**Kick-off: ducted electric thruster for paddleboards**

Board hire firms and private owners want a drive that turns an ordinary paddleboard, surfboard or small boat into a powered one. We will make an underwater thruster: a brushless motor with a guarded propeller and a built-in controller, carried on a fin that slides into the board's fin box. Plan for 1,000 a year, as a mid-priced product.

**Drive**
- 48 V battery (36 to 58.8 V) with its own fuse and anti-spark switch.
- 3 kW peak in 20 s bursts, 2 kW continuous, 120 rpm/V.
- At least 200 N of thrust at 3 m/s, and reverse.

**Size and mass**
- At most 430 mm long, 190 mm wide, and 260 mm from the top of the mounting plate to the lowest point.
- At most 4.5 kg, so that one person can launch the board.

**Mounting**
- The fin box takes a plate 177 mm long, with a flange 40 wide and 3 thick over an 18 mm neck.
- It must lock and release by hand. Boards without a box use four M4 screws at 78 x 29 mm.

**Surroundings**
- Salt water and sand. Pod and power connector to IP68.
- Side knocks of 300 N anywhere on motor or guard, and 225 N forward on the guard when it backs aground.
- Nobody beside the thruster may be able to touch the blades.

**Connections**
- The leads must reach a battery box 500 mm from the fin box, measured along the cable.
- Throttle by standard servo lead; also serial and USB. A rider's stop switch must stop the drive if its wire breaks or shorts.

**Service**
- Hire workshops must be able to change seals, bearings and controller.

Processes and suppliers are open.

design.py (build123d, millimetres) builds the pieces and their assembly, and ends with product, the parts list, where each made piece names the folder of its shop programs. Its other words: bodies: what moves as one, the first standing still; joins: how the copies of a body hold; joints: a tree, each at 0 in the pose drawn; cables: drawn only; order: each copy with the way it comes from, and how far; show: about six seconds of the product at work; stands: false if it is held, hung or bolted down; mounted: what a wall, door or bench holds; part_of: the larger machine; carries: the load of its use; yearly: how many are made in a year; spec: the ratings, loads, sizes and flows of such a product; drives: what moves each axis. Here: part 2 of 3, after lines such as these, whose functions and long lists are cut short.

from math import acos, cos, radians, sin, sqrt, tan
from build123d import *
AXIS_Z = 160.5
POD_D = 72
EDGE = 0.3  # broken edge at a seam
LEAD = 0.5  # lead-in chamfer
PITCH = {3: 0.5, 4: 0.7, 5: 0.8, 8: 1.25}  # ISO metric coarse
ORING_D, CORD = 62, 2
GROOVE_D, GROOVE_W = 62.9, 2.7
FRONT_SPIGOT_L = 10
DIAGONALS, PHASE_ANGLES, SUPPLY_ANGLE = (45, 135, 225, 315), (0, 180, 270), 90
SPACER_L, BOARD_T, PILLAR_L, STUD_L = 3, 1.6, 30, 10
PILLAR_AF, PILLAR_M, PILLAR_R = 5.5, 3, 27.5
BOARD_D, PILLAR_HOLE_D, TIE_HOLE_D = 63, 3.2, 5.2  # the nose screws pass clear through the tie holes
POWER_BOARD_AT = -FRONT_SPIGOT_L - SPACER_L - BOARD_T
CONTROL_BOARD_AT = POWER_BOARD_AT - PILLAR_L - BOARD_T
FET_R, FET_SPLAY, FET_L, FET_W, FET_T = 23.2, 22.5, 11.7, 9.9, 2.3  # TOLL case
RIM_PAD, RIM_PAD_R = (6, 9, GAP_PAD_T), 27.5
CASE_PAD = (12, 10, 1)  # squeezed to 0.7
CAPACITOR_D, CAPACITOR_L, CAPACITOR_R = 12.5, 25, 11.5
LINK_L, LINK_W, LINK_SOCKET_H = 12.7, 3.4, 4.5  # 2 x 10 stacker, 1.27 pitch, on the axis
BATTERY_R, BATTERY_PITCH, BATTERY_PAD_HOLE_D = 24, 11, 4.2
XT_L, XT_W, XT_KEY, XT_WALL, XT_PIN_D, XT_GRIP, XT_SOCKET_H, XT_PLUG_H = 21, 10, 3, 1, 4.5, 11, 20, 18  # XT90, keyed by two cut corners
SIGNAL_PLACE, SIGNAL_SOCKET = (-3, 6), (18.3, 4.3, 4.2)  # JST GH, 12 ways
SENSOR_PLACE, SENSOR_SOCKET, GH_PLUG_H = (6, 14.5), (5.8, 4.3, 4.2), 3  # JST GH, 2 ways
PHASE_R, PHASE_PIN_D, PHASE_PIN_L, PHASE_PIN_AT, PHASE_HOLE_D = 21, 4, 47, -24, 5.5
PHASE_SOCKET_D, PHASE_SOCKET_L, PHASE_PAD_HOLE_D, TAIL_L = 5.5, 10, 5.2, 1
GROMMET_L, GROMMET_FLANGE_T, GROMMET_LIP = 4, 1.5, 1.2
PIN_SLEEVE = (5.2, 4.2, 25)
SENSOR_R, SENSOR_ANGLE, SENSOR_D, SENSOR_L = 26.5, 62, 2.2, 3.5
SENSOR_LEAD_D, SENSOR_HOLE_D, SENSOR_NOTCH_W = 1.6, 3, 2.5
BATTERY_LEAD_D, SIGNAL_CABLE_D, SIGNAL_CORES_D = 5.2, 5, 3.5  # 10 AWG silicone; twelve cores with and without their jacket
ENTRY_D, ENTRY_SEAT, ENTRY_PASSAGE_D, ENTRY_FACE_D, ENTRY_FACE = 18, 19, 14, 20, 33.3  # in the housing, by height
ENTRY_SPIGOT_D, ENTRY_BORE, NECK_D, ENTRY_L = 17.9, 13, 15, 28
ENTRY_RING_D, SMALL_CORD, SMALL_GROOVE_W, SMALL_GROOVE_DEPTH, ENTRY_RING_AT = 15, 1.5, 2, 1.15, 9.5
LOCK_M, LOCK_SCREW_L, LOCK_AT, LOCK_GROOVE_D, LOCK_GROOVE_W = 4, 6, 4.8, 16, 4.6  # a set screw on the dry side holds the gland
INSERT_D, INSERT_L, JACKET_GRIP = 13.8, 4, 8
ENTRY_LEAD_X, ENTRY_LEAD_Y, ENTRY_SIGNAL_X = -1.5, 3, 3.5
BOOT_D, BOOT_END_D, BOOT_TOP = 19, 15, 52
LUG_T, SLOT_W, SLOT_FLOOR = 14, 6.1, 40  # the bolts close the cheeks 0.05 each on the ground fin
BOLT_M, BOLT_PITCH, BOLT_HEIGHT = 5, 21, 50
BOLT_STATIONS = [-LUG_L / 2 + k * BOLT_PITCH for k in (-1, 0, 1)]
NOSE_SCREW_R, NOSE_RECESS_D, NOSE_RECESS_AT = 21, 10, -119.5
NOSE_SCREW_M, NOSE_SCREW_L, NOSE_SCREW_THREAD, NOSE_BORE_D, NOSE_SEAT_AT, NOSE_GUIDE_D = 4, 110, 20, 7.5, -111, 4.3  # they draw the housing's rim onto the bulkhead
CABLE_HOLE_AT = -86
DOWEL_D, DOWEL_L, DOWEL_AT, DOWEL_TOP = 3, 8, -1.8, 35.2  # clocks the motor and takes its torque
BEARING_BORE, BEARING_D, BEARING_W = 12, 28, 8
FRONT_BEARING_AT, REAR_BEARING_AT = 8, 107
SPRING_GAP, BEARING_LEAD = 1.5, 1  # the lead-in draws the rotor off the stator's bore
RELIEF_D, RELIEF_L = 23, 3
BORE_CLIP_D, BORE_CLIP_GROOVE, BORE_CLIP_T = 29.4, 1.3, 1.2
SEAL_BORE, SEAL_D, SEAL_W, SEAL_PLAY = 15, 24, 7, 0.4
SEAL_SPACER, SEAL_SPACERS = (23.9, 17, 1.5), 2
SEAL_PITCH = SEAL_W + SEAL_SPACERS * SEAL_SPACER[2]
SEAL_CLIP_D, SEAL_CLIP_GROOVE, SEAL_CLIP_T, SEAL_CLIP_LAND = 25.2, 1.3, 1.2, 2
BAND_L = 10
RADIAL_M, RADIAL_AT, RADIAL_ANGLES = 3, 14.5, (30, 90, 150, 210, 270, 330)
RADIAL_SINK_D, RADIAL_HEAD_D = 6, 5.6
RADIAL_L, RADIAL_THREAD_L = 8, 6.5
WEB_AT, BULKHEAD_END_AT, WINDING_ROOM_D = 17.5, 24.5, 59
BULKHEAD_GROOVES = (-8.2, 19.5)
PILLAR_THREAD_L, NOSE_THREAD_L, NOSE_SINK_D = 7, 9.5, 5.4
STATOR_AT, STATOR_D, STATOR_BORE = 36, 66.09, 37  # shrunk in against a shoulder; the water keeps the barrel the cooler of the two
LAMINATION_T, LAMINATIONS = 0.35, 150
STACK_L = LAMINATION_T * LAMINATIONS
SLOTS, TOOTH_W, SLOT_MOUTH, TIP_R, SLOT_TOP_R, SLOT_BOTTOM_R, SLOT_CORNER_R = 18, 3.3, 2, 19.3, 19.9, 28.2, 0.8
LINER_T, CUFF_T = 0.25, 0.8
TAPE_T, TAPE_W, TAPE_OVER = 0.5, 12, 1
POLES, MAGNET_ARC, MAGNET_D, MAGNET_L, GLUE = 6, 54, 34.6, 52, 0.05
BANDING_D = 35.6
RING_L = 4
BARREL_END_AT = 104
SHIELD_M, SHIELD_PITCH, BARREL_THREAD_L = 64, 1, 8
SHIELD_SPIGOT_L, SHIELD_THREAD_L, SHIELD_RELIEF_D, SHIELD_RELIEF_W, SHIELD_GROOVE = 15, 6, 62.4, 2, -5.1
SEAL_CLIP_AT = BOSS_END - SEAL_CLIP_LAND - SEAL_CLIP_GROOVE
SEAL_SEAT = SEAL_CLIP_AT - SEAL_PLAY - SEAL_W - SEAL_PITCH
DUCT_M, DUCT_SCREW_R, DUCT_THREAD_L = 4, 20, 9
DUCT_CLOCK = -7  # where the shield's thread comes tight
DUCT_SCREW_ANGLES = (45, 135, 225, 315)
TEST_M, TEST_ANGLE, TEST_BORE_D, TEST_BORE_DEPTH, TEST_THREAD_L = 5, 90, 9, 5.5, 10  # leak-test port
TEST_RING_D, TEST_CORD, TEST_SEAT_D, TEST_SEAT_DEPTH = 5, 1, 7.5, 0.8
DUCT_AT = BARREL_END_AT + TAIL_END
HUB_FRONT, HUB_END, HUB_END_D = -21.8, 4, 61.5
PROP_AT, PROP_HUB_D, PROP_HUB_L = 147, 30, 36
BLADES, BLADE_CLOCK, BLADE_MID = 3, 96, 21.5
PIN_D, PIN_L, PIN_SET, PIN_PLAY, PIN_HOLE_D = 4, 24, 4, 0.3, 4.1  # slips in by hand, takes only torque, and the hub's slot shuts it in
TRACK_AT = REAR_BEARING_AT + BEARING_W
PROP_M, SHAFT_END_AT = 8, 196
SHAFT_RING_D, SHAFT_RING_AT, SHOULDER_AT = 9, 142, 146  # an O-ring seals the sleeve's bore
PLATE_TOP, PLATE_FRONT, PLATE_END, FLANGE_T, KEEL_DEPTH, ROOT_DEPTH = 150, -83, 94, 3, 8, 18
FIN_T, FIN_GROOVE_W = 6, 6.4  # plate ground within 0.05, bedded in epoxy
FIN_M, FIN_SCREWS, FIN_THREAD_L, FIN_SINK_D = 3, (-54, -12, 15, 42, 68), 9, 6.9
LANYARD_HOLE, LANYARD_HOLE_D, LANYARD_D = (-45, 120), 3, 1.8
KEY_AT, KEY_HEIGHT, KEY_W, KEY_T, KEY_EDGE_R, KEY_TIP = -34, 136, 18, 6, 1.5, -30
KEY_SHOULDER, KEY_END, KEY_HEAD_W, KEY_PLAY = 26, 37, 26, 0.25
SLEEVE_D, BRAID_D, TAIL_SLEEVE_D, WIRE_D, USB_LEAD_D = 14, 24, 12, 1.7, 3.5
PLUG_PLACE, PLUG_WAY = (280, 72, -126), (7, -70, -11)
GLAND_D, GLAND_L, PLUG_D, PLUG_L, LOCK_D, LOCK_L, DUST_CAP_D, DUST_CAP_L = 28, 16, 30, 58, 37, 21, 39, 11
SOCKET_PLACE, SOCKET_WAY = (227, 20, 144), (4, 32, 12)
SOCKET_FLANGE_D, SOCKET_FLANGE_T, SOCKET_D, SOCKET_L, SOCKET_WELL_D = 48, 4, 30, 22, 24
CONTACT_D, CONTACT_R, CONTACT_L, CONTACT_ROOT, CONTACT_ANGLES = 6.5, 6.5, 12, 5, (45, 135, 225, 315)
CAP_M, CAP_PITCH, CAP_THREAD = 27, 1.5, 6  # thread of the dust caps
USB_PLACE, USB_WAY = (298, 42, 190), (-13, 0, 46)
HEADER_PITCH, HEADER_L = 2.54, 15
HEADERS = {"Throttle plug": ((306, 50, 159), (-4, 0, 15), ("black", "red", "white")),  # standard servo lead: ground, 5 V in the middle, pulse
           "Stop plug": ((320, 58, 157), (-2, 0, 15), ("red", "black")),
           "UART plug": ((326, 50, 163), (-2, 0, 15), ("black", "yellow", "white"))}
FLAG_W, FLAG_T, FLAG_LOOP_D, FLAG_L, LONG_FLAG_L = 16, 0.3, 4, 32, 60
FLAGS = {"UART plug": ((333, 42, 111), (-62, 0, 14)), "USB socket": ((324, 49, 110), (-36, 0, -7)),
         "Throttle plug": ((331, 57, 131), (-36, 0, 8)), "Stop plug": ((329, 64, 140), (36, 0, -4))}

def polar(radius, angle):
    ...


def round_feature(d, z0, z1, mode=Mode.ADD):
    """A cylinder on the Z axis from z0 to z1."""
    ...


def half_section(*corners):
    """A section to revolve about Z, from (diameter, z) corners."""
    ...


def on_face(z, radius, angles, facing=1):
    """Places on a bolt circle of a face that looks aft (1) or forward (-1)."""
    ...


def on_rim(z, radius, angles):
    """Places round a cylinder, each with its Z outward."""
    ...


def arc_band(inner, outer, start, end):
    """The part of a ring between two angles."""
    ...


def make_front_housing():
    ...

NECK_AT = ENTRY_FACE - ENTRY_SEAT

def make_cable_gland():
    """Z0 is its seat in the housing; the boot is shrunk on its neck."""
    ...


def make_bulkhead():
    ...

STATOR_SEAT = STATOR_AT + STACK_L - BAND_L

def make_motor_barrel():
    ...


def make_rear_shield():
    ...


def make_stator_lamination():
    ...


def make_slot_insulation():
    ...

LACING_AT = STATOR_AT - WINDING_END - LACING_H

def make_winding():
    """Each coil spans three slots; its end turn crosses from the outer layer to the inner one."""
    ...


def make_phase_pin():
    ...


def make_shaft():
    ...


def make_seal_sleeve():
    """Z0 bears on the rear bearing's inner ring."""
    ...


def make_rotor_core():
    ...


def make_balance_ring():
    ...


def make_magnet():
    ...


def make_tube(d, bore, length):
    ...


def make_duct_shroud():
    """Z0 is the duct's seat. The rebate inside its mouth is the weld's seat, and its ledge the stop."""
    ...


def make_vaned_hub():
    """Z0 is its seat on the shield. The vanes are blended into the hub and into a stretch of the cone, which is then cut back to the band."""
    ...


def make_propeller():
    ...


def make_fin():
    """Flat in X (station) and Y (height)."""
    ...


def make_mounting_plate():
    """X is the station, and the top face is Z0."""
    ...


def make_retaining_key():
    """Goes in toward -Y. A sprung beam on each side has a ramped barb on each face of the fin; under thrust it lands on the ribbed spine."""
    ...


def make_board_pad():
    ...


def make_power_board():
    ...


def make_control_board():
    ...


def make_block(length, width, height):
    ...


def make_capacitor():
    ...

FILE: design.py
def make_pillar():
    """Hexagon standoff: stud below Z0, tapped at the top."""
    with BuildPart() as pillar:
        with BuildSketch():
            RegularPolygon(PILLAR_AF / 2, 6, major_radius=False, rotation=30)
        extrude(amount=PILLAR_L)
        round_feature(PILLAR_M, -STUD_L, 0)
        with Locations((0, 0, PILLAR_L)):
            Hole(PILLAR_M / 2, PILLAR_THREAD_L)
    return pillar.part


def xt_outline(inset=0.0):
    """The battery connector's section; its cut corners are at the minus pole."""
    with BuildSketch() as section:
        Rectangle(XT_L - 2 * inset, XT_W - 2 * inset)
        chamfer(section.vertices().group_by(Axis.X)[0], XT_KEY - inset / 2)
        fillet(section.vertices().group_by(Axis.X)[-1], LEAD)
    return section.sketch


def make_battery_socket():
    """Stands on the board, its tails through the pads."""
    well = XT_SOCKET_H - XT_GRIP
    with BuildPart() as socket:
        extrude(xt_outline(), amount=XT_SOCKET_H)
        extrude(Plane.XY.offset(well) * xt_outline(XT_WALL), amount=XT_GRIP, mode=Mode.SUBTRACT)
        with GridLocations(BATTERY_PITCH, 0, 2, 1):
            round_feature(XT_PIN_D, well, XT_SOCKET_H - 1)
            round_feature(BATTERY_PAD_HOLE_D - 0.2, -BOARD_T - TAIL_L, 0)
    return socket.part


def make_battery_plug():
    """Its nose below Z0; the grip and the sheath over the solder cups above."""
    with BuildPart() as plug:
        extrude(xt_outline(), amount=XT_PLUG_H)
        extrude(xt_outline(XT_WALL + 0.1), amount=LEAD - XT_GRIP)
        with GridLocations(BATTERY_PITCH, 0, 2, 1):
            round_feature(XT_PIN_D, -XT_GRIP, 0, Mode.SUBTRACT)
    return plug.part


def make_phase_socket():
    """Stands on the board, its tail through the pad; the pin comes in from below."""
    with BuildPart() as socket:
        round_feature(PHASE_SOCKET_D, 0, PHASE_SOCKET_L)
        round_feature(PHASE_PAD_HOLE_D - 0.15, -BOARD_T - TAIL_L, 0)
        Hole(PHASE_PIN_D / 2)
        chamfer(socket.edges().group_by(Axis.Z)[0].sort_by(SortBy.RADIUS)[0], EDGE)
    return socket.part


def make_grommet(hole, lead):
    """Its flange lies above Z0, on the bulkhead's motor side; its bore is drawn free, and grips the lead."""
    with BuildPart() as grommet:
        round_feature(hole + 0.1, -GROMMET_L, 0)
        round_feature(hole + 2 * GROMMET_LIP, 0, GROMMET_FLANGE_T)
        Hole((lead - 0.2) / 2)
    return grommet.part


BATTERY_LEAD_PLACES = [(ENTRY_LEAD_X, side * ENTRY_LEAD_Y) for side in (1, -1)]


def make_gland_insert():
    """Grips each lead, and dams the resin; drawn at its free size."""
    with BuildPart() as insert:
        round_feature(INSERT_D, 0, INSERT_L)
        with Locations(BATTERY_LEAD_PLACES):
            Hole((BATTERY_LEAD_D - 0.2) / 2)
        with Locations((ENTRY_SIGNAL_X, 0)):
            Hole((SIGNAL_CORES_D - 0.2) / 2)
    return insert.part


def make_cable_potting():
    """The signal cable's jacket ends in it. Below that each lead and core is bared and soldered solid for 6 mm, so that no water creeps along its inside."""
    with BuildPart() as potting:
        round_feature(ENTRY_BORE - 2 * GLUE, INSERT_L, ENTRY_L)
        with Locations(BATTERY_LEAD_PLACES):
            Hole(BATTERY_LEAD_D / 2)
        with Locations((ENTRY_SIGNAL_X, 0, ENTRY_L)):
            CounterBoreHole(SIGNAL_CORES_D / 2, SIGNAL_CABLE_D / 2, JACKET_GRIP)
    return potting.part


def make_cable_boot():
    """Shrunk on the gland's neck and the root sleeve."""
    neck, top = NECK_D / 2 + GLUE, BOOT_TOP - ENTRY_SEAT
    with BuildPart() as boot:
        with BuildSketch(Plane.XZ):
            with BuildLine():
                flank = ThreePointArc((BOOT_D / 2, NECK_AT), (neck + 0.7, ENTRY_L), (BOOT_END_D / 2, top))
                Polyline(flank @ 1, (SLEEVE_D / 2, top), (SLEEVE_D / 2, ENTRY_L + 1), (neck, ENTRY_L), (neck, NECK_AT), flank @ 0)
            make_face()
        revolve(axis=Axis.Z)
    return boot.part


# Standard parts

SOCKET_HEADS = {4: (7, 3), 5: (8.5, 4)}  # ISO 4762: head and key
LOCKNUTS = {5: (8, 4.7, 6.2), 8: (13, 6.8, 9.2)}  # ISO 7040: across flats, hexagon and whole height


def make_cap_screw(m, length):
    head, key = SOCKET_HEADS[m]
    with BuildPart() as screw:
        revolve(half_section((0, -length), (0.8 * m, -length), (m, 0.1 * m - length), (m, 0), (head, 0), (head, 0.9 * m), (head - 0.2 * m, m), (0, m)), Axis.Z)
        with BuildSketch(Plane.XY.offset(m)):
            RegularPolygon(key / 2, 6, major_radius=False)
        extrude(amount=-0.55 * m, mode=Mode.SUBTRACT)
    return screw.part


def make_countersunk_screw(m, length, head, cross):
    with BuildPart() as screw:
        revolve(half_section((0, -length), (0.8 * m, -length), (m, 0.1 * m - length), (m, (m - head) / 2), (head, 0), (0, 0)), Axis.Z)
        with BuildSketch():
            if cross:
                Rectangle(m, m / 4)
                Rectangle(m / 4, m)
            else:
                RegularPolygon(m / 3, 6, major_radius=False)
        extrude(amount=-0.4 * m, mode=Mode.SUBTRACT)
    return screw.part


def make_pan_screw(m, length):
    head, height = 5.6, 2.4  # ISO 7045 M3
    with BuildPart() as screw:
        revolve(half_section((0, -length), (0.8 * m, -length), (m, 0.1 * m - length), (m, 0), (head, 0), (head, 0.45 * height), (0.57 * head, height), (0, height)), Axis.Z)
        with BuildSketch(Plane.XY.offset(height)):
            Rectangle(m, m / 4)
            Rectangle(m / 4, m)
        extrude(amount=-0.5 * m, mode=Mode.SUBTRACT)
    return screw.part


def make_set_screw(m, length):
    with BuildPart() as screw:
        revolve(half_section((0, -length), (0.8 * m, -length), (m, 0.1 * m - length), (m, 0), (0, 0)), Axis.Z)
        with BuildSketch():
            RegularPolygon(m / 4, 6, major_radius=False)
        extrude(amount=-0.6 * m, mode=Mode.SUBTRACT)
    return screw.part


def make_locknut(m):
    flats, body, height = LOCKNUTS[m]
    corners, bevel = flats / cos(radians(30)), 0.1 * m
    with BuildPart() as nut:
        with BuildSketch():
            RegularPolygon(flats / 2, 6, major_radius=False)
        extrude(amount=height)
        revolve(half_section((m, 0), (0.98 * flats, 0), (corners + EDGE, bevel), (corners + EDGE, body - bevel), (0.94 * flats, body),
                             (0.94 * flats, height - bevel), (0.8 * flats, height), (m, height)), Axis.Z, mode=Mode.INTERSECT)
    return nut.part


def make_dowel(d, length):
    with BuildPart() as dowel:
        round_feature(d, 0, length)
        chamfer(dowel.edges().filter_by(GeomType.CIRCLE), 0.1 * d)
    return dowel.part


def make_oring(bore, cord):
    with BuildPart() as ring:
        Torus((bore + cord) / 2, cord / 2)
    return ring.part


def make_circlip(groove_d, free_d, lug_d, thickness):
    """An open ring from its groove to free_d, with an eye at each end."""
    inner, outer = sorted((groove_d / 2, free_d / 2))
    with BuildPart() as clip:
        with BuildSketch():
            add(arc_band(inner, outer, 12, 348))
            for start in (12, 326):
                add(arc_band(*sorted((groove_d / 2, lug_d / 2)), start, start + 22))
            with Locations([polar((groove_d + lug_d) / 4, a) for a in (23, -23)]):
                Circle(0.75, mode=Mode.SUBTRACT)
        extrude(amount=thickness, dir=(0, 0, 1))
    return clip.part


def make_bearing_ring(outer):
    shoulder, raceway, middle = 17.1, 15.4, BEARING_W / 2
    with BuildPart() as ring:
        round_feature(BEARING_D if outer else shoulder, 0, BEARING_W)
        Hole((shoulder + 0.6 if outer else BEARING_BORE) / 2)
        chamfer(ring.edges().filter_by(GeomType.CIRCLE).group_by(SortBy.RADIUS)[-1 if outer else 0], EDGE)
        with Locations((0, 0, middle)):
            Torus(raceway / 2 + 2.4, 2.39 if outer else 2.4, mode=Mode.ADD if outer else Mode.SUBTRACT)
    return ring.part


def make_wave_spring():
    """Three waves, 3 high when free; drawn 0.2 higher than their gap."""
    strip, rise = 0.3, SPRING_GAP + 0.2
    rims = [Edge.make_spline([(*polar(d / 2, a), (rise - strip) * (1 - cos(radians(3 * a))) / 2) for a in range(5, 360, 10)])
            for d in (RELIEF_D + LEAD, BEARING_D - LEAD)]
    with BuildPart() as spring:
        add(Solid.extrude(Face.make_surface_from_curves(*rims), (0, 0, strip)))
    return spring.part


def make_lip_seal():
    """Open side toward +Z and the water; lip and rubber rim are drawn at their free sizes."""
    with BuildPart() as seal:
        revolve(half_section((SEAL_BORE + 1, 0), (SEAL_D - 1, 0), (SEAL_D + 0.2, LEAD), (SEAL_D + 0.2, SEAL_W), (SEAL_D - 3, SEAL_W), (SEAL_D - 3, 1.5),
                             (SEAL_BORE + 3, 1.5), (SEAL_BORE + 3, SEAL_W - 1), (SEAL_BORE + 1, SEAL_W - 1),
                             (SEAL_BORE - 0.4, SEAL_W - 2), (SEAL_BORE + 1, SEAL_W - 4)), Axis.Z)
    return seal.part


# Harness fittings, each along its own Z from where the cable enters; their insides are left solid


def fluted(d, z0, z1, ribs, rib_w):
    """A ring with grip ribs."""
    round_feature(d - 2, z0, z1)
    with Locations((0, 0, (z0 + z1) / 2)):
        with PolarLocations(d / 2 - 1, ribs):
            Box(2, rib_w, z1 - z0 - 2)


def make_plug_body():
    with BuildPart() as plug:
        fluted(GLAND_D, 0, GLAND_L, 6, 7)
        round_feature(GLAND_D - 6, GLAND_L, GLAND_L + 3)
        fluted(PLUG_D + 2, GLAND_L + 3, PLUG_L - LOCK_L, 8, 5)
        round_feature(PLUG_D, PLUG_L - LOCK_L, PLUG_L)
        round_feature(CAP_M, PLUG_L, PLUG_L + CAP_THREAD)
        round_feature(SOCKET_WELL_D, PLUG_L - CONTACT_L, PLUG_L + CAP_THREAD, Mode.SUBTRACT)
        with Locations(on_face(PLUG_L - CONTACT_L, CONTACT_R, CONTACT_ANGLES)):
            Hole(CONTACT_D / 2, CONTACT_ROOT)
        round_feature(TAIL_SLEEVE_D + 2, 0, GLAND_L, Mode.SUBTRACT)
    return plug.part


def make_locking_ring():
    with BuildPart() as ring:
        fluted(LOCK_D + 1, 0, LOCK_L, 16, 3.5)
        with Locations((0, 0, LOCK_L / 2)):
            with PolarLocations(LOCK_D / 2 + 1, 2, 200):  # wings
                Box(7, 3, LOCK_L - 8)
        Hole(PLUG_D / 2)
    return ring.part


def make_dust_cap():
    with BuildPart() as cap:
        fluted(DUST_CAP_D - 1, 0, DUST_CAP_L - 2, 16, 3.5)
        with BuildSketch(Plane.XY.offset(DUST_CAP_L - 2)):
            Circle(DUST_CAP_D / 2)
            Polygon((-5, 1 - DUST_CAP_D / 2), (-1, -5 - DUST_CAP_D / 2), (1, -5 - DUST_CAP_D / 2), (5, 1 - DUST_CAP_D / 2), align=None)  # thumb tab
        extrude(amount=2)
        round_feature(10, DUST_CAP_L, DUST_CAP_L + 1.5)  # tether eye on its stud
        round_feature(6, DUST_CAP_L, DUST_CAP_L + 3)
        round_feature(CAP_M, 0, DUST_CAP_L - 2, Mode.SUBTRACT)
    return cap.part


def make_socket_body():
    with BuildPart() as socket:
        round_feature(SOCKET_FLANGE_D, 0, SOCKET_FLANGE_T)
        fillet(socket.edges().filter_by(GeomType.CIRCLE), 1)
        round_feature(SOCKET_D, SOCKET_FLANGE_T, SOCKET_L)
        round_feature(CAP_M, SOCKET_L, SOCKET_L + CAP_THREAD)
        round_feature(SOCKET_WELL_D, 0, CONTACT_L, Mode.SUBTRACT)
        with Locations(on_face(CONTACT_L, CONTACT_R, CONTACT_ANGLES, -1)):
            Hole(CONTACT_D / 2, CONTACT_ROOT)
        with Locations((0, 0, CONTACT_L / 2 + 1)):  # barriers between the contacts
            with PolarLocations(0, 2, angular_range=180):
                Box(SOCKET_WELL_D + 1, 1.2, CONTACT_L - 2)
    return socket.part


def make_usb_socket():
    """Moulded USB type A socket."""
    with BuildPart() as usb:
        round_feature(5, 0, 11)
        for k in range(3):  # strain relief
            round_feature(9 + k / 2, 3.5 * k, 3.5 * k + 2.2)
        with BuildSketch(Plane.XZ) as outline:
            Polygon((-4.5, 10), (4.5, 10), (8, 22), (8, 46), (-8, 46), (-8, 22), align=None)
            fillet(outline.vertices().group_by(Axis.Y)[1], 10)
        extrude(amount=4.5, both=True)
        with BuildSketch(Plane.XY.offset(38)):  # seam of the front shell
            Rectangle(17, 10)
            Rectangle(15.2, 8.2, mode=Mode.SUBTRACT)
        extrude(amount=LEAD, mode=Mode.SUBTRACT)
        with BuildSketch(Plane.XZ.offset(4.5), Plane.XZ.offset(-4)):  # thumb hollow and two dimples in each side
            with Locations((0, 30)):
                Ellipse(4, 5)
            with Locations((-2.5, 19), (2.5, 19)):
                Circle(0.7)
        extrude(amount=-LEAD, mode=Mode.SUBTRACT)
        with Locations((0, 0, 46)):
            Box(12.5, 5.1, 18, mode=Mode.SUBTRACT)
    return usb.part


def make_header_plug(ways):
    with BuildPart() as plug:
        Box(ways * HEADER_PITCH, HEADER_PITCH + EDGE, HEADER_L, align=(Align.CENTER, Align.CENTER, Align.MIN))
        with Locations((0, 0, HEADER_L)):
            with GridLocations(HEADER_PITCH, 0, ways, 1):
                Box(1, 1, HEADER_L, mode=Mode.SUBTRACT)
    return plug.part


def make_flag(length):
    """A tape folded round its lead, which runs along X."""
    with BuildPart() as flag:
        with BuildSketch(Plane.YZ):
            Circle(FLAG_LOOP_D / 2 + FLAG_T)
            Rectangle(FLAG_T, length, align=(Align.CENTER, Align.MIN))
            Circle(FLAG_LOOP_D / 2, mode=Mode.SUBTRACT)
        extrude(amount=FLAG_W / 2, both=True)
    return flag.part


# Placing


def spot(x, y, height):
    return [x, y, AXIS_Z + height]


def aft(station, clock=0):
    """The pod's frame at a station."""
    return Location(Plane(spot(station, 0, 0), x_dir=(0, 1, 0), z_dir=(1, 0, 0))) * Rot(0, 0, clock)


def ahead(station, radius=0, angle=0):
    """A place on a bolt circle, with Z toward the nose."""
    return aft(station, angle) * Pos(radius, 0) * Rot(0, 180, 0)


def pointing(place, way, across=(1, 0, 0)):
    z = Vector(way).normalized()
    return Location(Plane(spot(*place), x_dir=Vector(across) - z * z.dot(Vector(across)), z_dir=z))


def local(frame, x, y, z):
    """A point of a fitting, as station, side and height."""
    p = (frame * Pos(x, y, z)).position
    return p.X, p.Y, p.Z - AXIS_Z


PLUG_FRAME = pointing(PLUG_PLACE, PLUG_WAY)
SOCKET_FRAME = pointing(SOCKET_PLACE, SOCKET_WAY)
HEADER_FRAMES = {name: pointing(place, way) for name, (place, way, _) in HEADERS.items()}
FLAG_FRAMES = {name: pointing(place, way, (0, 0, 1)) for name, (place, way) in FLAGS.items()}
SHIELD_FRAME = aft(BARREL_END_AT, DUCT_CLOCK)
TEST_SEAT_AT = DUCT_AT - TEST_BORE_DEPTH
PROP_END_AT = PROP_AT + PROP_HUB_L
ENTRY_FRAME = Pos(spot(CABLE_HOLE_AT, 0, ENTRY_SEAT))
M4_WASHER, M8_WASHER, BONDED_SEAL = (9, 4.3, 0.8), (16, 8.4, 1.6), (7.2, 4.1, 1)

if __name__ == "__main__":
    lamination, magnet, balance_ring = make_stator_lamination(), make_magnet(), make_balance_ring()
    inner_ring, outer_ring = make_bearing_ring(False), make_bearing_ring(True)
    oring, lip_seal = make_oring(ORING_D, CORD), make_lip_seal()
    radial_screw = make_countersunk_screw(RADIAL_M, RADIAL_L, RADIAL_HEAD_D, cross=True)
    fin_screw = make_countersunk_screw(FIN_M, 16, 6.72, cross=False)
    nose_screw, duct_screw = make_cap_screw(NOSE_SCREW_M, NOSE_SCREW_L), make_cap_screw(DUCT_M, 12)
    fin_bolt, fin_nut = make_cap_screw(BOLT_M, 22), make_locknut(BOLT_M)
    duct_washer, bonded_seal, seal_spacer = make_tube(*M4_WASHER), make_tube(*BONDED_SEAL), make_tube(*SEAL_SPACER)
    mosfet, thermal_pad, rim_pad, capacitor = make_block(FET_L, FET_W, FET_T), make_block(*CASE_PAD), make_block(*RIM_PAD), make_capacitor()
    spacer, pillar, board_screw = make_tube(PILLAR_AF, PILLAR_HOLE_D, SPACER_L), make_pillar(), make_pan_screw(PILLAR_M, 6)
    phase_pin, phase_socket, pin_sleeve, grommet = make_phase_pin(), make_phase_socket(), make_tube(*PIN_SLEEVE), make_grommet(PHASE_HOLE_D, PHASE_PIN_D)
    head_tape = make_tube(2 * (SLOT_BOTTOM_R + TAPE_T), 2 * SLOT_BOTTOM_R + GLUE, TAPE_W)
    contact, short_flag = make_tube(CONTACT_D, CONTACT_D - 2.5, CONTACT_L + CONTACT_ROOT - 1), make_flag(FLAG_L)
    three_way, dust_cap = make_header_plug(3), make_dust_cap()
    oring_stations = [*BULKHEAD_GROOVES, BARREL_END_AT + SHIELD_GROOVE]
    fet_angles = [a + side * FET_SPLAY for a in PHASE_ANGLES for side in (1, -1)]
    nose_seats = [ahead(NOSE_SEAT_AT, NOSE_SCREW_R, a) for a in DIAGONALS]
    duct_screws = [aft(DUCT_AT + HUB_END, DUCT_CLOCK + a) * Pos(DUCT_SCREW_R, 0) for a in DUCT_SCREW_ANGLES]
    test_port = aft(TEST_SEAT_AT, DUCT_CLOCK + TEST_ANGLE) * Pos(DUCT_SCREW_R, 0)
    seal_seat = aft(BARREL_END_AT + SEAL_SEAT)
    link, battery_socket = ahead(POWER_BOARD_AT), ahead(POWER_BOARD_AT) * Pos(0, BATTERY_R)
    signal_socket, sensor_socket = (ahead(CONTROL_BOARD_AT) * Pos(-y, height) for y, height in (SIGNAL_PLACE, SENSOR_PLACE))

    assembly = Compound(children=[
        aft(0) * make_front_housing(),  # Front housing-1
        aft(0) * make_bulkhead(),  # Bulkhead-1
        aft(BAND_L) * make_motor_barrel(),  # Motor barrel-1
        SHIELD_FRAME * make_rear_shield(),  # Rear shield-1
        *[aft(at + GROOVE_W / 2) * oring for at in oring_stations],  # Housing O-ring
        *[aft(0) * place * radial_screw for place in on_rim(RADIAL_AT, (POD_D - RADIAL_SINK_D + RADIAL_HEAD_D) / 2, RADIAL_ANGLES)],  # Radial screw
        *[place * bonded_seal for place in nose_seats],  # Bonded seal
        *[place * Pos(0, 0, BONDED_SEAL[2]) * nose_screw for place in nose_seats],  # Nose screw
        aft(0) * on_rim(DOWEL_AT, DOWEL_TOP - DOWEL_L, [90])[0] * make_dowel(DOWEL_D, DOWEL_L),  # Dowel-1
        test_port * make_cap_screw(TEST_M, 8),  # Test screw-1
        test_port * Pos(0, 0, -TEST_SEAT_DEPTH / 2) * make_oring(TEST_RING_D, TEST_CORD),  # Test screw O-ring-1
        *[aft(STATOR_AT + k * LAMINATION_T) * lamination for k in range(LAMINATIONS)],  # Stator lamination
        aft(STATOR_AT) * make_slot_insulation(),  # Slot insulation-1
        aft(STATOR_AT) * make_winding(),  # Stator winding-1
        *[aft(at) * head_tape for at in (LACING_AT - TAPE_OVER, STATOR_AT + STACK_L + CUFF_T)],  # Head tape
        *[aft(PHASE_PIN_AT, a) * Pos(PHASE_R, 0) * phase_pin for a in PHASE_ANGLES],  # Phase pin
        *[aft(WEB_AT, a) * Pos(PHASE_R, 0) * grommet for a in PHASE_ANGLES],  # Pin grommet
        *[ahead(WEB_AT - GROMMET_L, PHASE_R, a) * pin_sleeve for a in PHASE_ANGLES],  # Pin sleeve
        aft(LACING_AT, SENSOR_ANGLE) * Pos(SENSOR_R, 0) * make_dowel(SENSOR_D, SENSOR_L),  # Winding thermistor-1
        aft(WEB_AT, SENSOR_ANGLE) * Pos(SENSOR_R, 0) * make_grommet(SENSOR_HOLE_D, SENSOR_LEAD_D),  # Lead grommet-1
        aft(FRONT_BEARING_AT, BLADE_CLOCK) * make_shaft(),  # Shaft-1
        aft(STATOR_AT) * make_rotor_core(),  # Rotor core-1
        *[aft(at) * balance_ring for at in (STATOR_AT - RING_L, STATOR_AT + STACK_L)],  # Balance ring
        *[aft(STATOR_AT + (STACK_L - MAGNET_L) / 2, k * 360 / POLES) * magnet for k in range(POLES)],  # Rotor magnet
        aft(STATOR_AT) * make_tube(BANDING_D, MAGNET_D + GLUE, STACK_L),  # Rotor banding-1
        *[aft(at) * inner_ring for at in (FRONT_BEARING_AT, REAR_BEARING_AT)],  # Bearing inner ring
        *[aft(at) * outer_ring for at in (FRONT_BEARING_AT, REAR_BEARING_AT)],  # Bearing outer ring
        aft(FRONT_BEARING_AT - SPRING_GAP) * make_wave_spring(),  # Wave spring-1
        aft(REAR_BEARING_AT - BORE_CLIP_T) * make_circlip(BORE_CLIP_D, 24.2, 20.6, BORE_CLIP_T),  # Bore circlip-1
        *[seal_seat * Pos(0, 0, k * SEAL_PITCH) * lip_seal for k in range(2)],  # Lip seal
        *[seal_seat * Pos(0, 0, SEAL_W + k * SEAL_SPACER[2]) * seal_spacer for k in range(SEAL_SPACERS)],  # Seal spacer
        aft(BARREL_END_AT + SEAL_CLIP_AT) * make_circlip(SEAL_CLIP_D, 20, 16.4, SEAL_CLIP_T),  # Seal circlip-1
        aft(SHAFT_RING_AT + SMALL_GROOVE_W / 2) * make_oring(SHAFT_RING_D, SMALL_CORD),  # Shaft O-ring-1
        aft(TRACK_AT, BLADE_CLOCK) * make_seal_sleeve(),  # Seal sleeve-1
        aft(DUCT_AT, DUCT_CLOCK) * make_vaned_hub(),  # Vaned hub-1
        aft(DUCT_AT) * make_duct_shroud(),  # Duct shroud-1
        *[place * duct_washer for place in duct_screws],  # Duct washer
        *[place * Pos(0, 0, M4_WASHER[2]) * duct_screw for place in duct_screws],  # Duct screw
        aft(PROP_AT, BLADE_CLOCK) * make_propeller(),  # Propeller-1
        aft(PROP_AT, BLADE_CLOCK) * on_rim(PIN_SET, -PIN_L / 2, [0])[0] * make_dowel(PIN_D, PIN_L),  # Drive pin-1
        aft(PROP_END_AT) * make_tube(*M8_WASHER),  # Propeller washer-1
        aft(PROP_END_AT + M8_WASHER[2]) * make_locknut(PROP_M),  # Propeller nut-1
        ahead(POWER_BOARD_AT + BOARD_T) * make_power_board(),  # Power board-1
        ahead(CONTROL_BOARD_AT + BOARD_T) * make_control_board(),  # Control board-1
        *[aft(POWER_BOARD_AT + BOARD_T, a) * Pos(FET_R, 0) * mosfet for a in fet_angles],  # MOSFET
        *[ahead(-FRONT_SPIGOT_L, FET_R, a) * thermal_pad for a in fet_angles],  # Thermal pad
        ahead(-FRONT_SPIGOT_L) * make_board_pad(),  # Board pad-1
        *[ahead(-FRONT_SPIGOT_L, RIM_PAD_R, a) * rim_pad for a in PHASE_ANGLES],  # Rim pad
        *[ahead(POWER_BOARD_AT, CAPACITOR_R, a) * capacitor for a in DIAGONALS],  # Bus capacitor
        *[ahead(POWER_BOARD_AT, PHASE_R, a) * phase_socket for a in PHASE_ANGLES],  # Phase socket
        battery_socket * make_battery_socket(),  # Battery socket-1
        battery_socket * Pos(0, 0, XT_SOCKET_H) * make_battery_plug(),  # Battery plug-1
        link * make_block(LINK_W, LINK_L, PILLAR_L - LINK_SOCKET_H),  # Stacking header-1
        link * Pos(0, 0, PILLAR_L - LINK_SOCKET_H) * make_block(LINK_W, LINK_L, LINK_SOCKET_H),  # Stacking socket-1
        signal_socket * make_block(*SIGNAL_SOCKET),  # Signal socket-1
        signal_socket * Pos(0, 0, SIGNAL_SOCKET[2]) * make_block(SIGNAL_SOCKET[0] - 2, SIGNAL_SOCKET[1], GH_PLUG_H),  # Signal plug-1
        sensor_socket * make_block(*SENSOR_SOCKET),  # Thermistor socket-1
        sensor_socket * Pos(0, 0, SENSOR_SOCKET[2]) * make_block(SENSOR_SOCKET[0] - 2, SENSOR_SOCKET[1], GH_PLUG_H),  # Thermistor plug-1
        *[ahead(-FRONT_SPIGOT_L, PILLAR_R, a) * spacer for a in DIAGONALS],  # Board spacer
        *[ahead(POWER_BOARD_AT, PILLAR_R, a) * pillar for a in DIAGONALS],  # Long pillar
        *[ahead(CONTROL_BOARD_AT, PILLAR_R, a) * board_screw for a in DIAGONALS],  # Board screw
        ENTRY_FRAME * make_cable_gland(),  # Cable gland-1
        ENTRY_FRAME * make_gland_insert(),  # Gland insert-1
        ENTRY_FRAME * make_cable_potting(),  # Cable potting-1
        ENTRY_FRAME * make_cable_boot(),  # Cable boot-1
        ENTRY_FRAME * Pos(0, 0, ENTRY_RING_AT + SMALL_GROOVE_W / 2) * make_oring(ENTRY_RING_D, SMALL_CORD),  # Gland O-ring-1
        aft(CABLE_HOLE_AT + LOCK_GROOVE_D / 2 + LOCK_SCREW_L) * Pos(0, ENTRY_SEAT + LOCK_AT) * make_set_screw(LOCK_M, LOCK_SCREW_L),  # Gland screw-1
        Pos(0, FIN_T / 2, AXIS_Z) * Rot(90, 0, 0) * make_fin(),  # Fin-1
        Pos(spot(0, 0, PLATE_TOP)) * make_mounting_plate(),  # Mounting plate-1
        *[Pos(spot(x, 0, PLATE_TOP - (FIN_SINK_D - 6.72) / 2)) * fin_screw for x in FIN_SCREWS],  # Plate screw
        *[Pos(spot(x, LUG_T / 2, BOLT_HEIGHT)) * Rot(-90, 0, 0) * fin_bolt for x in BOLT_STATIONS],  # Fin bolt
        *[Pos(spot(x, -LUG_T / 2, BOLT_HEIGHT)) * Rot(90, 0, 0) * fin_nut for x in BOLT_STATIONS],  # Fin nut
        Pos(spot(KEY_AT, 0, KEY_HEIGHT)) * make_retaining_key(),  # Retaining key-1
        PLUG_FRAME * make_plug_body(),  # Power plug-1
        PLUG_FRAME * Pos(0, 0, PLUG_L - LOCK_L) * make_locking_ring(),  # Locking ring-1
        PLUG_FRAME * Pos(0, 0, PLUG_L) * Rot(0, 0, 12) * dust_cap,  # Plug cap-1
        *[PLUG_FRAME * Pos(*polar(CONTACT_R, a), PLUG_L - CONTACT_L - CONTACT_ROOT) * contact for a in CONTACT_ANGLES],  # Plug contact
        SOCKET_FRAME * make_socket_body(),  # Power socket-1
        SOCKET_FRAME * Pos(0, 0, SOCKET_FLANGE_T) * make_tube(SOCKET_FLANGE_D - 4, SOCKET_D, 6),  # Socket nut-1
        SOCKET_FRAME * Pos(0, 0, SOCKET_L) * Rot(0, 0, 135) * dust_cap,  # Socket cap-1
        *[SOCKET_FRAME * Pos(*polar(CONTACT_R, a), 1) * contact for a in CONTACT_ANGLES],  # Socket contact
        pointing(USB_PLACE, USB_WAY, (1, -0.4, 0)) * make_usb_socket(),  # USB socket-1
        HEADER_FRAMES["Throttle plug"] * three_way,  # Throttle plug-1
        HEADER_FRAMES["UART plug"] * three_way,  # UART plug-1
        HEADER_FRAMES["Stop plug"] * make_header_plug(2),  # Stop plug-1
        FLAG_FRAMES["UART plug"] * make_flag(LONG_FLAG_L),  # Long flag-1
        *[FLAG_FRAMES[name] * short_flag for name in ("USB socket", "Throttle plug", "Stop plug")],  # Flag
    ])

# The product

FORE, AFT, UP, DOWN, NEAR, FAR = [-1, 0, 0], [1, 0, 0], [0, 0, 1], [0, 0, -1], [0, -1, 0], [0, 1, 0]
ALUMINIUM, NYLON, STAINLESS = "aluminium 6061-T6", "PA6-GF30", "stainless steel 316"
ANODISED, BLACK, BLUE = "#1e2022 anodised", "#18191b plastic", "#1f45c4 plastic"


def copies(name, count):
    return [f"{name}-{k + 1}" for k in range(count)]


def outward(angle):
    return [0, *polar(1, angle)]


def made(folder, material, finish, **more):
    return {"folder": folder, "material": material, "finish": finish, **more}


def bought(name, material, finish, **more):
    return {"bought": name, "material": material, "finish": finish, **more}


def thread(male, d, start, end, pitch=None):
    return {"male": male, "d": d, "pitch": pitch or PITCH[d], "from": [0, 0, start], "to": [0, 0, end]}


def put(names, way=None, travel=30, **more):
    step = {"put": [names] if isinstance(names, str) else list(names), **more}
    return step | {"from": list(way), "travel": travel} if way else step


def group(name, steps, way=None, travel=30):
    return [{"group": name, "steps": steps}, put(f"@{name}", way, travel)]


def bent_cable(d, finish, stations):
    """A lead through pairs of a (station, side, height) point and its heading there."""
    return {"d": d, "finish": finish, "through": [["pod", spot(*p), list(Vector(way).normalized())] for p, way in stations]}


def headed(points, start=None, end=None):
    """Pairs each point with a heading from neighbour to neighbour."""
    points = [Vector(p) for p in points]
    ways = [((b - a).normalized() + (c - b).normalized()) for a, b, c in zip(points, points[1:], points[2:])]
    return list(zip(points, [start or points[1] - points[0], *ways, end or points[-1] - points[-2]]))


def cable(d, finish, points, start=None, end=None):
    return bent_cable(d, finish, headed(points, start, end))


ROOT_PATH = [(CABLE_HOLE_AT, 0, ENTRY_SEAT + ENTRY_L), (CABLE_HOLE_AT, 1, 56), (-86, 6, 75), (-81, 14, 97), (-76, 20, 111), (-62, 33, 143)]
BRAID_PATH = [ROOT_PATH[-1], (-44, 38, 171), (-19, 43, 195), (14, 48, 205.5), (56, 58, 205), (101, 68, 195), (141, 78, 172),
              (168, 88, 133), (179, 96, 89), (186, 100, 24), (203, 100, -41)]
TAIL_PATH = [BRAID_PATH[-1], (228, 96, -82), (246, 92, -101), (260, 87, -113)]
BRANCH_PATH = [TAIL_PATH[-2], (265, 76, -111), (284, 67, -102), (300, 62, -87), (309, 60, -79)]
FAN_PATH = [BRANCH_PATH[-1], (322, 58, -55), (334, 56, -17), (340, 54, 28), (337, 52, 72)]
BATTERY_BEND_R, LOOP_DROP, SIGNAL_BEND_R, SIGNAL_LEAN = 16, 8, 11, -35
GH_PLUG_AT = CONTROL_BOARD_AT - SIGNAL_SOCKET[2] - GH_PLUG_H


def battery_lead(side, colour):
    """From the battery plug down, round a loop of slack in the nose, up through the gland and the sleeve, and into the power plug."""
    r, y, plug = BATTERY_BEND_R, side * ENTRY_LEAD_Y, POWER_BOARD_AT - XT_SOCKET_H - XT_PLUG_H
    front, gland = plug - 3 * r, CABLE_HOLE_AT + ENTRY_LEAD_X
    swing = acos(1 - (gland - front) / (2 * r))
    inside = [((plug, side * BATTERY_PITCH / 2, BATTERY_R), FORE), ((plug - r, y, BATTERY_R - r), DOWN), ((plug - r, y, -LOOP_DROP), DOWN),
              ((plug - 2 * r, y, -LOOP_DROP - r), FORE), ((front, y, -LOOP_DROP), UP),
              (((front + gland) / 2, y, r * sin(swing) - LOOP_DROP), (sin(swing), 0, cos(swing))), ((gland, y, 2 * r * sin(swing) - LOOP_DROP), UP)]
    sleeved = [(x + ENTRY_LEAD_X, w + y, h) for x, w, h in ROOT_PATH + BRAID_PATH[1:]] + [(x, w, h + y) for x, w, h in TAIL_PATH[1:]]
    outside = headed(sleeved + [local(PLUG_FRAME, 0, y, GLAND_L / 2)], UP, PLUG_WAY) + [(local(PLUG_FRAME, 0, y, GLAND_L), PLUG_WAY)]
    return bent_cable(BATTERY_LEAD_D, f"{colour} rubber", inside + outside)


def signal_cable():
    """Its bare cores make a loop of slack ahead of the control board, and rise past the battery leads; from the potting outward it has its jacket."""
    r, coil, gland = SIGNAL_BEND_R, GH_PLUG_AT - SIGNAL_BEND_R, CABLE_HOLE_AT + ENTRY_SIGNAL_X
    centre = Vector(coil, *SIGNAL_PLACE) + Vector(0, *polar(r, SIGNAL_LEAN)) + Vector(0, *polar(r, SIGNAL_LEAN - 90))
    loop = [(centre + Vector(0, *polar(r, a)), (0, *polar(1, a - 90))) for a in (SIGNAL_LEAN + 90, 0, -90, -180)]
    foot, seat, jacket = loop[-1][0], Vector(gland, 0, ENTRY_SEAT), (gland, 0, ENTRY_SEAT + ENTRY_L - JACKET_GRIP)
    rise = (seat - foot).normalized()
    cores = [((GH_PLUG_AT, *SIGNAL_PLACE), FORE), *loop, ((foot + seat) / 2, 2 * rise.Z * rise - Vector(UP)), (seat, UP), (jacket, UP)]
    sleeved = [(x + ENTRY_SIGNAL_X, w, height) for x, w, height in ROOT_PATH]
    return [bent_cable(SIGNAL_CORES_D, "white plastic", cores),
            cable(SIGNAL_CABLE_D, "black rubber", [jacket] + sleeved + BRAID_PATH[1:] + TAIL_PATH[1:-2] + BRANCH_PATH)]


def sensor_lead():
    """From the winding through the bulkhead and past the rims of both boards, and back in a half turn to its plug."""
    rim, plug = Vector(GH_PLUG_AT, *polar(SENSOR_R, SENSOR_ANGLE)), Vector(GH_PLUG_AT, *SENSOR_PLACE)
    crown = (rim + plug) / 2 - Vector((plug - rim).length / 2, 0, 0)
    return bent_cable(SENSOR_LEAD_D, "white plastic", [((LACING_AT, rim.Y, rim.Z), FORE), (rim, FORE), (crown, plug - rim), (plug, AFT)])


def through_flag(name, y=0, z=0):
    return [local(FLAG_FRAMES[name], end * FLAG_W / 2, y, z) for end in (-1, 1)]


def signal_wires():
    """The thin wires lie side by side up to the flags, then part for their plugs."""
    wires, lane = [], -3
    for name, (_, way, colours) in HEADERS.items():
        for k, colour in enumerate(colours):
            x = (k - (len(colours) - 1) / 2) * HEADER_PITCH
            run = [(a + lane * WIRE_D * spread, b - 3, c) for (a, b, c), spread in zip(FAN_PATH, (0.4, 0.9, 1, 1, 1))]
            bunch = through_flag(name, *polar(0.6 * WIRE_D, 120 * k))
            wires.append(cable(WIRE_D, f"{colour} plastic", run + bunch + [local(HEADER_FRAMES[name], x, 0, 0)], end=way))
            lane += 1
    return wires


LAMINATION_STACK, MAGNETS = copies("Stator lamination", LAMINATIONS), copies("Rotor magnet", POLES)
TURNING = ["Shaft-1", "Rotor core-1", *copies("Balance ring", 2), *MAGNETS, "Rotor banding-1", *copies("Bearing inner ring", 2), "Shaft O-ring-1",
           "Seal sleeve-1", "Propeller-1", "Drive pin-1", "Propeller washer-1", "Propeller nut-1"]
POWER_BOARD_TOP = [*copies("Bus capacitor", 4), *copies("Phase socket", 3), "Battery socket-1", "Stacking header-1"]
CASE_PADS, GAP_PADS = copies("Thermal pad", 6), ["Board pad-1", *copies("Rim pad", 3)]
CONTROL_BOARD_TOP = ["Signal socket-1", "Thermistor socket-1"]
PLUG, SOCKET = "IP68 power plug, 4 contacts of 50 A, with cap", "IP68 panel socket, 4 contacts of 50 A, with cap"
PLUG_PARTS = ["Power plug-1", "Locking ring-1", "Plug cap-1", *copies("Plug contact", 4)]
SOCKET_PARTS = ["Power socket-1", "Socket nut-1", "Socket cap-1", *copies("Socket contact", 4)]
LEAD_ENDS = ["USB socket-1", "Throttle plug-1", "UART plug-1", "Stop plug-1"]
LANYARD_X, LANYARD_H = LANYARD_HOLE
LANYARD_PATH = [(LANYARD_X, FIN_T, LANYARD_H), (LANYARD_X - 2, -FIN_T, LANYARD_H), (-60, -5, 125), (-68, 0, 127), (-60, 8, 126),  # hitched round the fin
                (-52, 12, 106), (-45, 15, 84), (-35, 19, 75), (-27, 24, 87), (-29, 30, 113), (KEY_AT, (KEY_SHOULDER + KEY_END) / 2, KEY_HEIGHT)]  # 175 long, so that the key clears a fin box

product = {
    "name": "Ducted underwater thruster, 3 kW, with built-in controller",
    "yearly": 1000,
    "pieces": {
        "Front housing": made("front_housing", ALUMINIUM, ANODISED),
        "Cable gland": made("cable_gland", ALUMINIUM, ANODISED),
        "Bulkhead": made("bulkhead", ALUMINIUM, ANODISED),
        "Motor barrel": made("motor_barrel", ALUMINIUM, ANODISED,
                             threads=[thread(False, SHIELD_M, STATOR_SEAT, STATOR_SEAT + BARREL_THREAD_L, SHIELD_PITCH)]),
        "Rear shield": made("rear_shield", ALUMINIUM, ANODISED,
                            threads=[thread(True, SHIELD_M, -SHIELD_SPIGOT_L, SHIELD_THREAD_L - SHIELD_SPIGOT_L, SHIELD_PITCH)]),
        "Stator lamination": made("stator_lamination", "electrical steel M270-35A", "steel"),
        "Phase pin": made("phase_pin", "copper", "silver"),
        "Shaft": made("shaft", STAINLESS, "stainless steel"),
        "Seal sleeve": made("seal_sleeve", STAINLESS, "chrome"),
        "Rotor core": made("rotor_core", "free-cutting steel 11SMnPb30", "blackened steel"),
        "Balance ring": made("balance_ring", "brass C360", "brass"),
        "Vaned hub": made("vaned_hub", NYLON, BLACK),
        "Duct shroud": made("duct_shroud", NYLON, BLACK),
        "Propeller": made("propeller", NYLON, "#26282b plastic"),
        "Fin": made("fin", ALUMINIUM, ANODISED),
        "Mounting plate": made("mounting_plate", ALUMINIUM, ANODISED),
        "Retaining key": made("retaining_key", "acetal (POM)", "#3c3e40 plastic"),
        "Power board": made("power_board", "FR4", "green"),
        "Control board": made("control_board", "FR4", "green"),
        "Board pad": made("board_pad", "silicone", "#b9bcc2 rubber"),
        # The wire and the paper are bought; the maker winds and folds them in the stack, and each is drawn as one solid
        "Stator winding": bought("enamelled copper wire, class H, three-phase motor winding 48 V 63 A", "copper", "copper", grams=300),
        "Slot insulation": bought("aramid paper 0.25", "aramid paper", "#e8dfc4 plastic", grams=8, flexible=True),
        "Head tape": bought("glass cloth insulating tape 12 wide, class H, three turns", "glass fabric", "#e8dfc4 fabric", grams=1.5, flexible=True),
        "Winding thermistor": bought("NTC thermistor 10k, 200 C, with a twin PTFE lead", "epoxy", "black plastic"),
        "Rotor magnet": bought("NdFeB N42SH arc magnet 34.6 x 28.1 x 52", "NdFeB", "nickel", grams=18.5),
        "Rotor banding": bought("aramid cord, wound wet with epoxy", "aramid cord", "#c9a227 plastic", grams=4),
        "Bearing inner ring": {"bought": "BEARING 6001"},  # 6001-2RS, sealed and greased for life
        "Bearing outer ring": {"bought": "BEARING 6001"},
        "Wave spring": bought("wave spring washer 27.5 x 23.5 x 0.3, free height 3", "stainless spring steel 301", "steel", flexible=True),
        "Bore circlip": bought("circlip DIN 472 28 x 1.2", "spring steel", "blackened steel", flexible=True),
        "Seal circlip": bought("circlip DIN 472 24 x 1.2, stainless", "stainless spring steel 301", "stainless steel", flexible=True),
        "Lip seal": bought("shaft lip seal DIN 3760 15 x 24 x 7, FKM with stainless spring, packed with marine grease", "rubber FKM", "#5a3626 rubber", grams=3),
        "Seal spacer": bought("support washer DIN 988 17 x 24 x 1.5, stainless", STAINLESS, "stainless steel"),
        "Housing O-ring": bought("ORING 62x2", "rubber NBR", "black rubber"),
        "Test screw O-ring": bought("ORING 5x1", "rubber NBR", "black rubber"),
        "Shaft O-ring": bought("ORING 9x1.5", "rubber NBR", "black rubber"),
        "Gland O-ring": bought("ORING 15x1.5", "rubber NBR", "black rubber"),
        "Bonded seal": bought("bonded sealing washer M4, 316 with NBR lip", STAINLESS, "stainless steel"),
        "Pin grommet": bought("sleeve grommet, bore 3.8, for a 5.5 mm hole", "silicone", "black rubber"),
        "Lead grommet": bought("sleeve grommet, bore 1.4, for a 3 mm hole", "silicone", "black rubber"),
        "Pin sleeve": bought("PTFE insulating tube 4.2 x 5.2", "PTFE", "white plastic"),
        "Gland insert": bought("three-hole sealing insert for a cable gland, 13.8 x 4", "rubber NBR", "black rubber"),
        "Cable potting": bought("epoxy potting resin", "epoxy", "black plastic", grams=2.5),
        "Cable boot": bought("adhesive-lined heat-shrink boot", "rubber", "black rubber", grams=1.5),
        "Radial screw": bought("countersunk cross-recess screw DIN 965 M3x8 A4", STAINLESS, "stainless steel", threads=[thread(True, RADIAL_M, -1.4, -RADIAL_L)]),
        "Nose screw": bought(f"extra-long socket cap screw DIN 912 M4 x {NOSE_SCREW_L}, A4-70, plain shank", STAINLESS, "stainless steel",  # past ISO 4762's lengths, from a specialist
                             threads=[thread(True, NOSE_SCREW_M, NOSE_SCREW_THREAD - NOSE_SCREW_L, -NOSE_SCREW_L)]),
        "Gland screw": bought(f"ISO4026 M4x{LOCK_SCREW_L}", STAINLESS, "stainless steel"),
        "Board screw": bought("ISO7045 M3x6", STAINLESS, "stainless steel"),
        "Duct screw": bought("ISO4762 M4x12", STAINLESS, "stainless steel"),
        "Duct washer": bought("ISO7089 M4", STAINLESS, "stainless steel"),
        "Test screw": bought("ISO4762 M5x8", STAINLESS, "stainless steel"),
        "Dowel": bought("ISO2338 3x8", STAINLESS, "stainless steel"),
        "Drive pin": bought("ISO2338 4x24", STAINLESS, "stainless steel"),
        "Propeller washer": bought("ISO7089 M8", STAINLESS, "stainless steel"),
        "Propeller nut": bought("ISO7040 M8", STAINLESS, "stainless steel"),
        "Plate screw": bought("ISO10642 M3x16", STAINLESS, "stainless steel"),
        "Fin bolt": bought("ISO4762 M5x22", STAINLESS, "stainless steel"),
        "Fin nut": bought("ISO7040 M5", STAINLESS, "stainless steel"),
        "Board spacer": bought("round spacer M3 x 3", "brass", "nickel"),
        "Long pillar": bought("hexagon standoff M3 x 30, male-female, stud 10", "stainless steel 303", "stainless steel",
                              threads=[thread(True, PILLAR_M, 0, -STUD_L), thread(False, PILLAR_M, PILLAR_L, PILLAR_L - PILLAR_THREAD_L)]),
        "MOSFET": bought("MOSFET IPT015N10N5, 100 V 1.5 mOhm", "epoxy", "black plastic", grams=0.8),
        "Thermal pad": bought("insulating self-adhesive thermal pad 12 x 10 x 1, 6 W/mK", "silicone", "#8fb4d8 rubber"),
        "Rim pad": bought("ultra-soft insulating thermal gap pad 6 x 9 x 3.5, 10 W/mK", "silicone", "#b9bcc2 rubber"),
        "Bus capacitor": bought("hybrid polymer capacitor 270 uF 80 V 125 C, 10 mOhm, 6.5 A ripple", "aluminium", "#23304f plastic", grams=4.5),
        "Phase socket": bought("bottom-entry board socket with contact band for a 4 mm pin, 70 A", "brass", "gold"),
        "Battery socket": bought("XT90 keyed two-pole socket, upright, for a board, 90 A", "PA6", "#e8c21a plastic", grams=8),
        "Battery plug": bought("XT90 keyed two-pole plug with sheath, 90 A", "PA6", "#e8c21a plastic", grams=8),
        "Stacking header": bought("board stacking header 2 x 10, 1.27 pitch", "PA6", "black plastic", grams=1.5),
        "Stacking socket": bought("board socket 2 x 10, 1.27 pitch", "PA6", "black plastic", grams=0.4),
        "Signal socket": bought("JST GH socket, 12 ways", "PA6", "white plastic"),
        "Signal plug": bought("JST GH plug, 12 ways", "PA6", "white plastic"),
        "Thermistor socket": bought("JST GH socket, 2 ways", "PA6", "white plastic"),
        "Thermistor plug": bought("JST GH plug, 2 ways", "PA6", "white plastic"),
        "Power plug": bought(PLUG, "PA6", BLACK, grams=35, threads=[thread(True, CAP_M, PLUG_L, PLUG_L + CAP_THREAD, CAP_PITCH)]),
        "Locking ring": bought(PLUG, "PA6", BLUE, grams=9),
        "Plug cap": bought(PLUG, "PA6", BLACK, grams=9, threads=[thread(False, CAP_M, 0, DUST_CAP_L - 2, CAP_PITCH)]),
        "Plug contact": bought(PLUG, "brass", "gold"),
        "Power socket": bought(SOCKET, "PA6", BLACK, grams=17, threads=[thread(True, CAP_M, SOCKET_L, SOCKET_L + CAP_THREAD, CAP_PITCH)]),
        "Socket nut": bought(SOCKET, "PA6", "#14284f plastic", grams=5),
        "Socket cap": bought(SOCKET, "PA6", BLACK, grams=9, threads=[thread(False, CAP_M, 0, DUST_CAP_L - 2, CAP_PITCH)]),
        "Socket contact": bought(SOCKET, "brass", "gold"),
        "USB socket": bought("moulded USB type A cable socket", "PVC", BLACK, grams=9),
        "Throttle plug": bought("crimp connector plug, 3 ways, 2.54 pitch", "PA6", BLACK),
        "UART plug": bought("crimp connector plug, 3 ways, 2.54 pitch", "PA6", BLACK),
        "Stop plug": bought("crimp connector plug, 2 ways, 2.54 pitch", "PA6", BLACK),
        "Long flag": bought("cable tag, 60 x 16", "PVC", "#ece216 plastic", flexible=True),
        "Flag": bought("cable tag, 32 x 16", "PVC", "#ece216 plastic", flexible=True),
    },
    "bodies": {"pod": [], "rotor": TURNING},
    # Every screw in a tapped hole is set with thread locker, and every wet one with insulating paste under its head; joins has no word for them
    "joins": [
        *[[a, b, "glue"] for a, b in zip(LAMINATION_STACK, LAMINATION_STACK[1:])],  # bonding varnish
        *[[sheet, "Motor barrel-1", "press"] for sheet in LAMINATION_STACK],  # the bonded stack is shrunk in as one, with the barrel at 150 C
        ["Slot insulation-1", LAMINATION_STACK[0], "glue"], ["Stator winding-1", "Slot insulation-1", "glue"],  # resin bonds them to every sheet
        *[[name, "Stator winding-1", "glue"] for name in (*copies("Head tape", 2), "Winding thermistor-1")],
        *[[name, "Stator winding-1", "solder"] for name in copies("Phase pin", 3)],  # crimped, soldered and laced in a jig before the resin
        *[[name, "Shaft-1", "press"] for name in ("Rotor core-1", *copies("Balance ring", 2), *copies("Bearing inner ring", 2))],
        *[[name, "Rotor core-1", "glue"] for name in MAGNETS], *[["Rotor banding-1", name, "glue"] for name in MAGNETS],
        ["Rear shield-1", "Motor barrel-1", "glue"],  # screwed home with thread locker, and warmed to undo
        ["Dowel-1", "Bulkhead-1", "press"], *[[name, "Rear shield-1", "press"] for name in copies("Lip seal", 2)],
        *[[name, "Bulkhead-1", "glue"] for name in CASE_PADS + GAP_PADS], *[[name, "Bulkhead-1", "press"] for name in (*copies("Pin grommet", 3), "Lead grommet-1")],
        ["Gland insert-1", "Cable gland-1", "press"], *[[name, "Cable gland-1", "glue"] for name in ("Cable potting-1", "Cable boot-1")],
        *[[name, "Power board-1", "solder"] for name in (*copies("MOSFET", 6), *POWER_BOARD_TOP)],
        *[[name, "Control board-1", "solder"] for name in ("Stacking socket-1", *CONTROL_BOARD_TOP)],
        ["Vaned hub-1", "Duct shroud-1", "weld"],  # spin welded on one cone, driven by the vanes, down to the ledge; drawn without its 0.15 of melt
        ["Fin-1", "Mounting plate-1", "glue"],  # epoxy fills the groove, and the screws carry the pull
        ["Retaining key-1", "Fin-1", "snap"],  # a detent: its 45 degree ramps let go when a hand pulls the lanyard
        *[[name, f"Power {end}-1", "press"] for end in ("plug", "socket") for name in copies(f"{end.capitalize()} contact", 4)],
    ],
    "joints": [{"name": "propeller", "type": "hinge", "on": "pod", "moves": "rotor", "at": spot(REAR_BEARING_AT, 0, 0), "axis": AFT}],
    # 0.08 N m/A: 46 A rated and 63 A peak. At 4,500 rpm the propeller takes 3.5 N m under way at 3 m/s, and 4.5 N m at a standstill.
    # The controller gives more than 46 A for 30 s at most, and cuts back when the winding passes 130 C or the bridge 100 C.
    "drives": [{"joint": "propeller", "by": ["Stator winding-1", MAGNETS[0]], "rated": 3.7, "peak": 5, "speed": 27000}],
    # Rails: battery 48 V (36 to 58.8), 63 A peak: power plug, two 10 AWG leads, keyed XT90, power board.
    #   The battery is no part of the product; it brings its own protection, 80 A fuse and anti-spark switch.
    #   Four capacitors of 6.5 A take the ripple: 18 A at the rated current, 24 A at the peak. A suppressor diode clamps the bus.
    #   12 V 0.3 A from the step-down converter on the power board: gate drivers.
    #   5 V 0.2 A from a regulator on 12 V: current amplifiers; control board and stop loop, over the stacking header; radio receiver, over the throttle plug.
    #   3.3 V 0.1 A from a regulator on the control board: microcontroller, stop gates and thermistors.
    # Motor: six MOSFETs on the power board, whose three sockets take the winding's 4 mm pins. No brake, encoder or fan.
    # Sensors: three shunts, phase and bus dividers and the bridge's thermistor, over the stacking header; the winding's thermistor, by its own lead and plug.
    # Stop: the rider's kill switch closes the stop plug's loop through a 10 Ohm resistor at the switch, and only 6 to 14 Ohm mean run.
    #   Open, wet or shorted, the loop trips the timer's break input, and three gates hold the upper MOSFETs off whatever the program does.
    # Throttle, stop, UART and USB: signal cable from the keyed plug on the control board.
    "cables": [
        battery_lead(-1, "#d0281e"), battery_lead(1, "black"), *signal_cable(), sensor_lead(),
        cable(SLEEVE_D, "black rubber", ROOT_PATH, start=UP),  # heat-shrunk root sleeve
        cable(SLEEVE_D + 2, "black rubber", ROOT_PATH[-2:]),  # the second one, which laps it and takes the braid
        cable(BRAID_D, "#1b1c26 fabric", BRAID_PATH),  # braid
        cable(TAIL_SLEEVE_D, "black rubber", TAIL_PATH), cable(SIGNAL_CABLE_D + 2, "black rubber", BRANCH_PATH),  # heat-shrunk ends
        cable(2 * SIGNAL_CABLE_D, "black rubber", BRANCH_PATH[-2:]),  # boot where the thin wires fan out
        cable(USB_LEAD_D, "black plastic", FAN_PATH + through_flag("USB socket") + [(314, 44, 147), USB_PLACE], end=USB_WAY), *signal_wires(),
        cable(LANYARD_D, "black cord", LANYARD_PATH, start=NEAR, end=UP),  # lanyard
        cable(LANYARD_D, "black cord", [(LANYARD_X - 2, -FIN_T, LANYARD_H), (-58, -5, 120), (-68, 0, 121), (-60, 8, 126)]),  # second leg of its hitch
        cable(4.5, "black rubber", [local(PLUG_FRAME, *p) for p in ((4, 1, 71.5), (22, 8, 65), (21, 17, 47), (8, 17, 34))]),  # tether of the plug's cap
        cable(2.5, "black rubber", [local(SOCKET_FRAME, *p) for p in ((0, -21, 8), (-8, -33, 12), (-16, -32, 24), (-10, -15, 32))]),  # tether of the socket's cap
    ],
    "order": [
        put("Motor barrel-1"),
        *group("stator", [put(LAMINATION_STACK[0]), *[put(sheet, AFT, 5) for sheet in LAMINATION_STACK[1:]],
                          put("Slot insulation-1", in_place="threaded"),  # eighteen folded liners, pushed in one by one
                          put("Stator winding-1", in_place="wound"), put([*copies("Phase pin", 3), "Winding thermistor-1"], FORE, 10),
                          put(copies("Head tape", 2), in_place="wound")], FORE, 100),
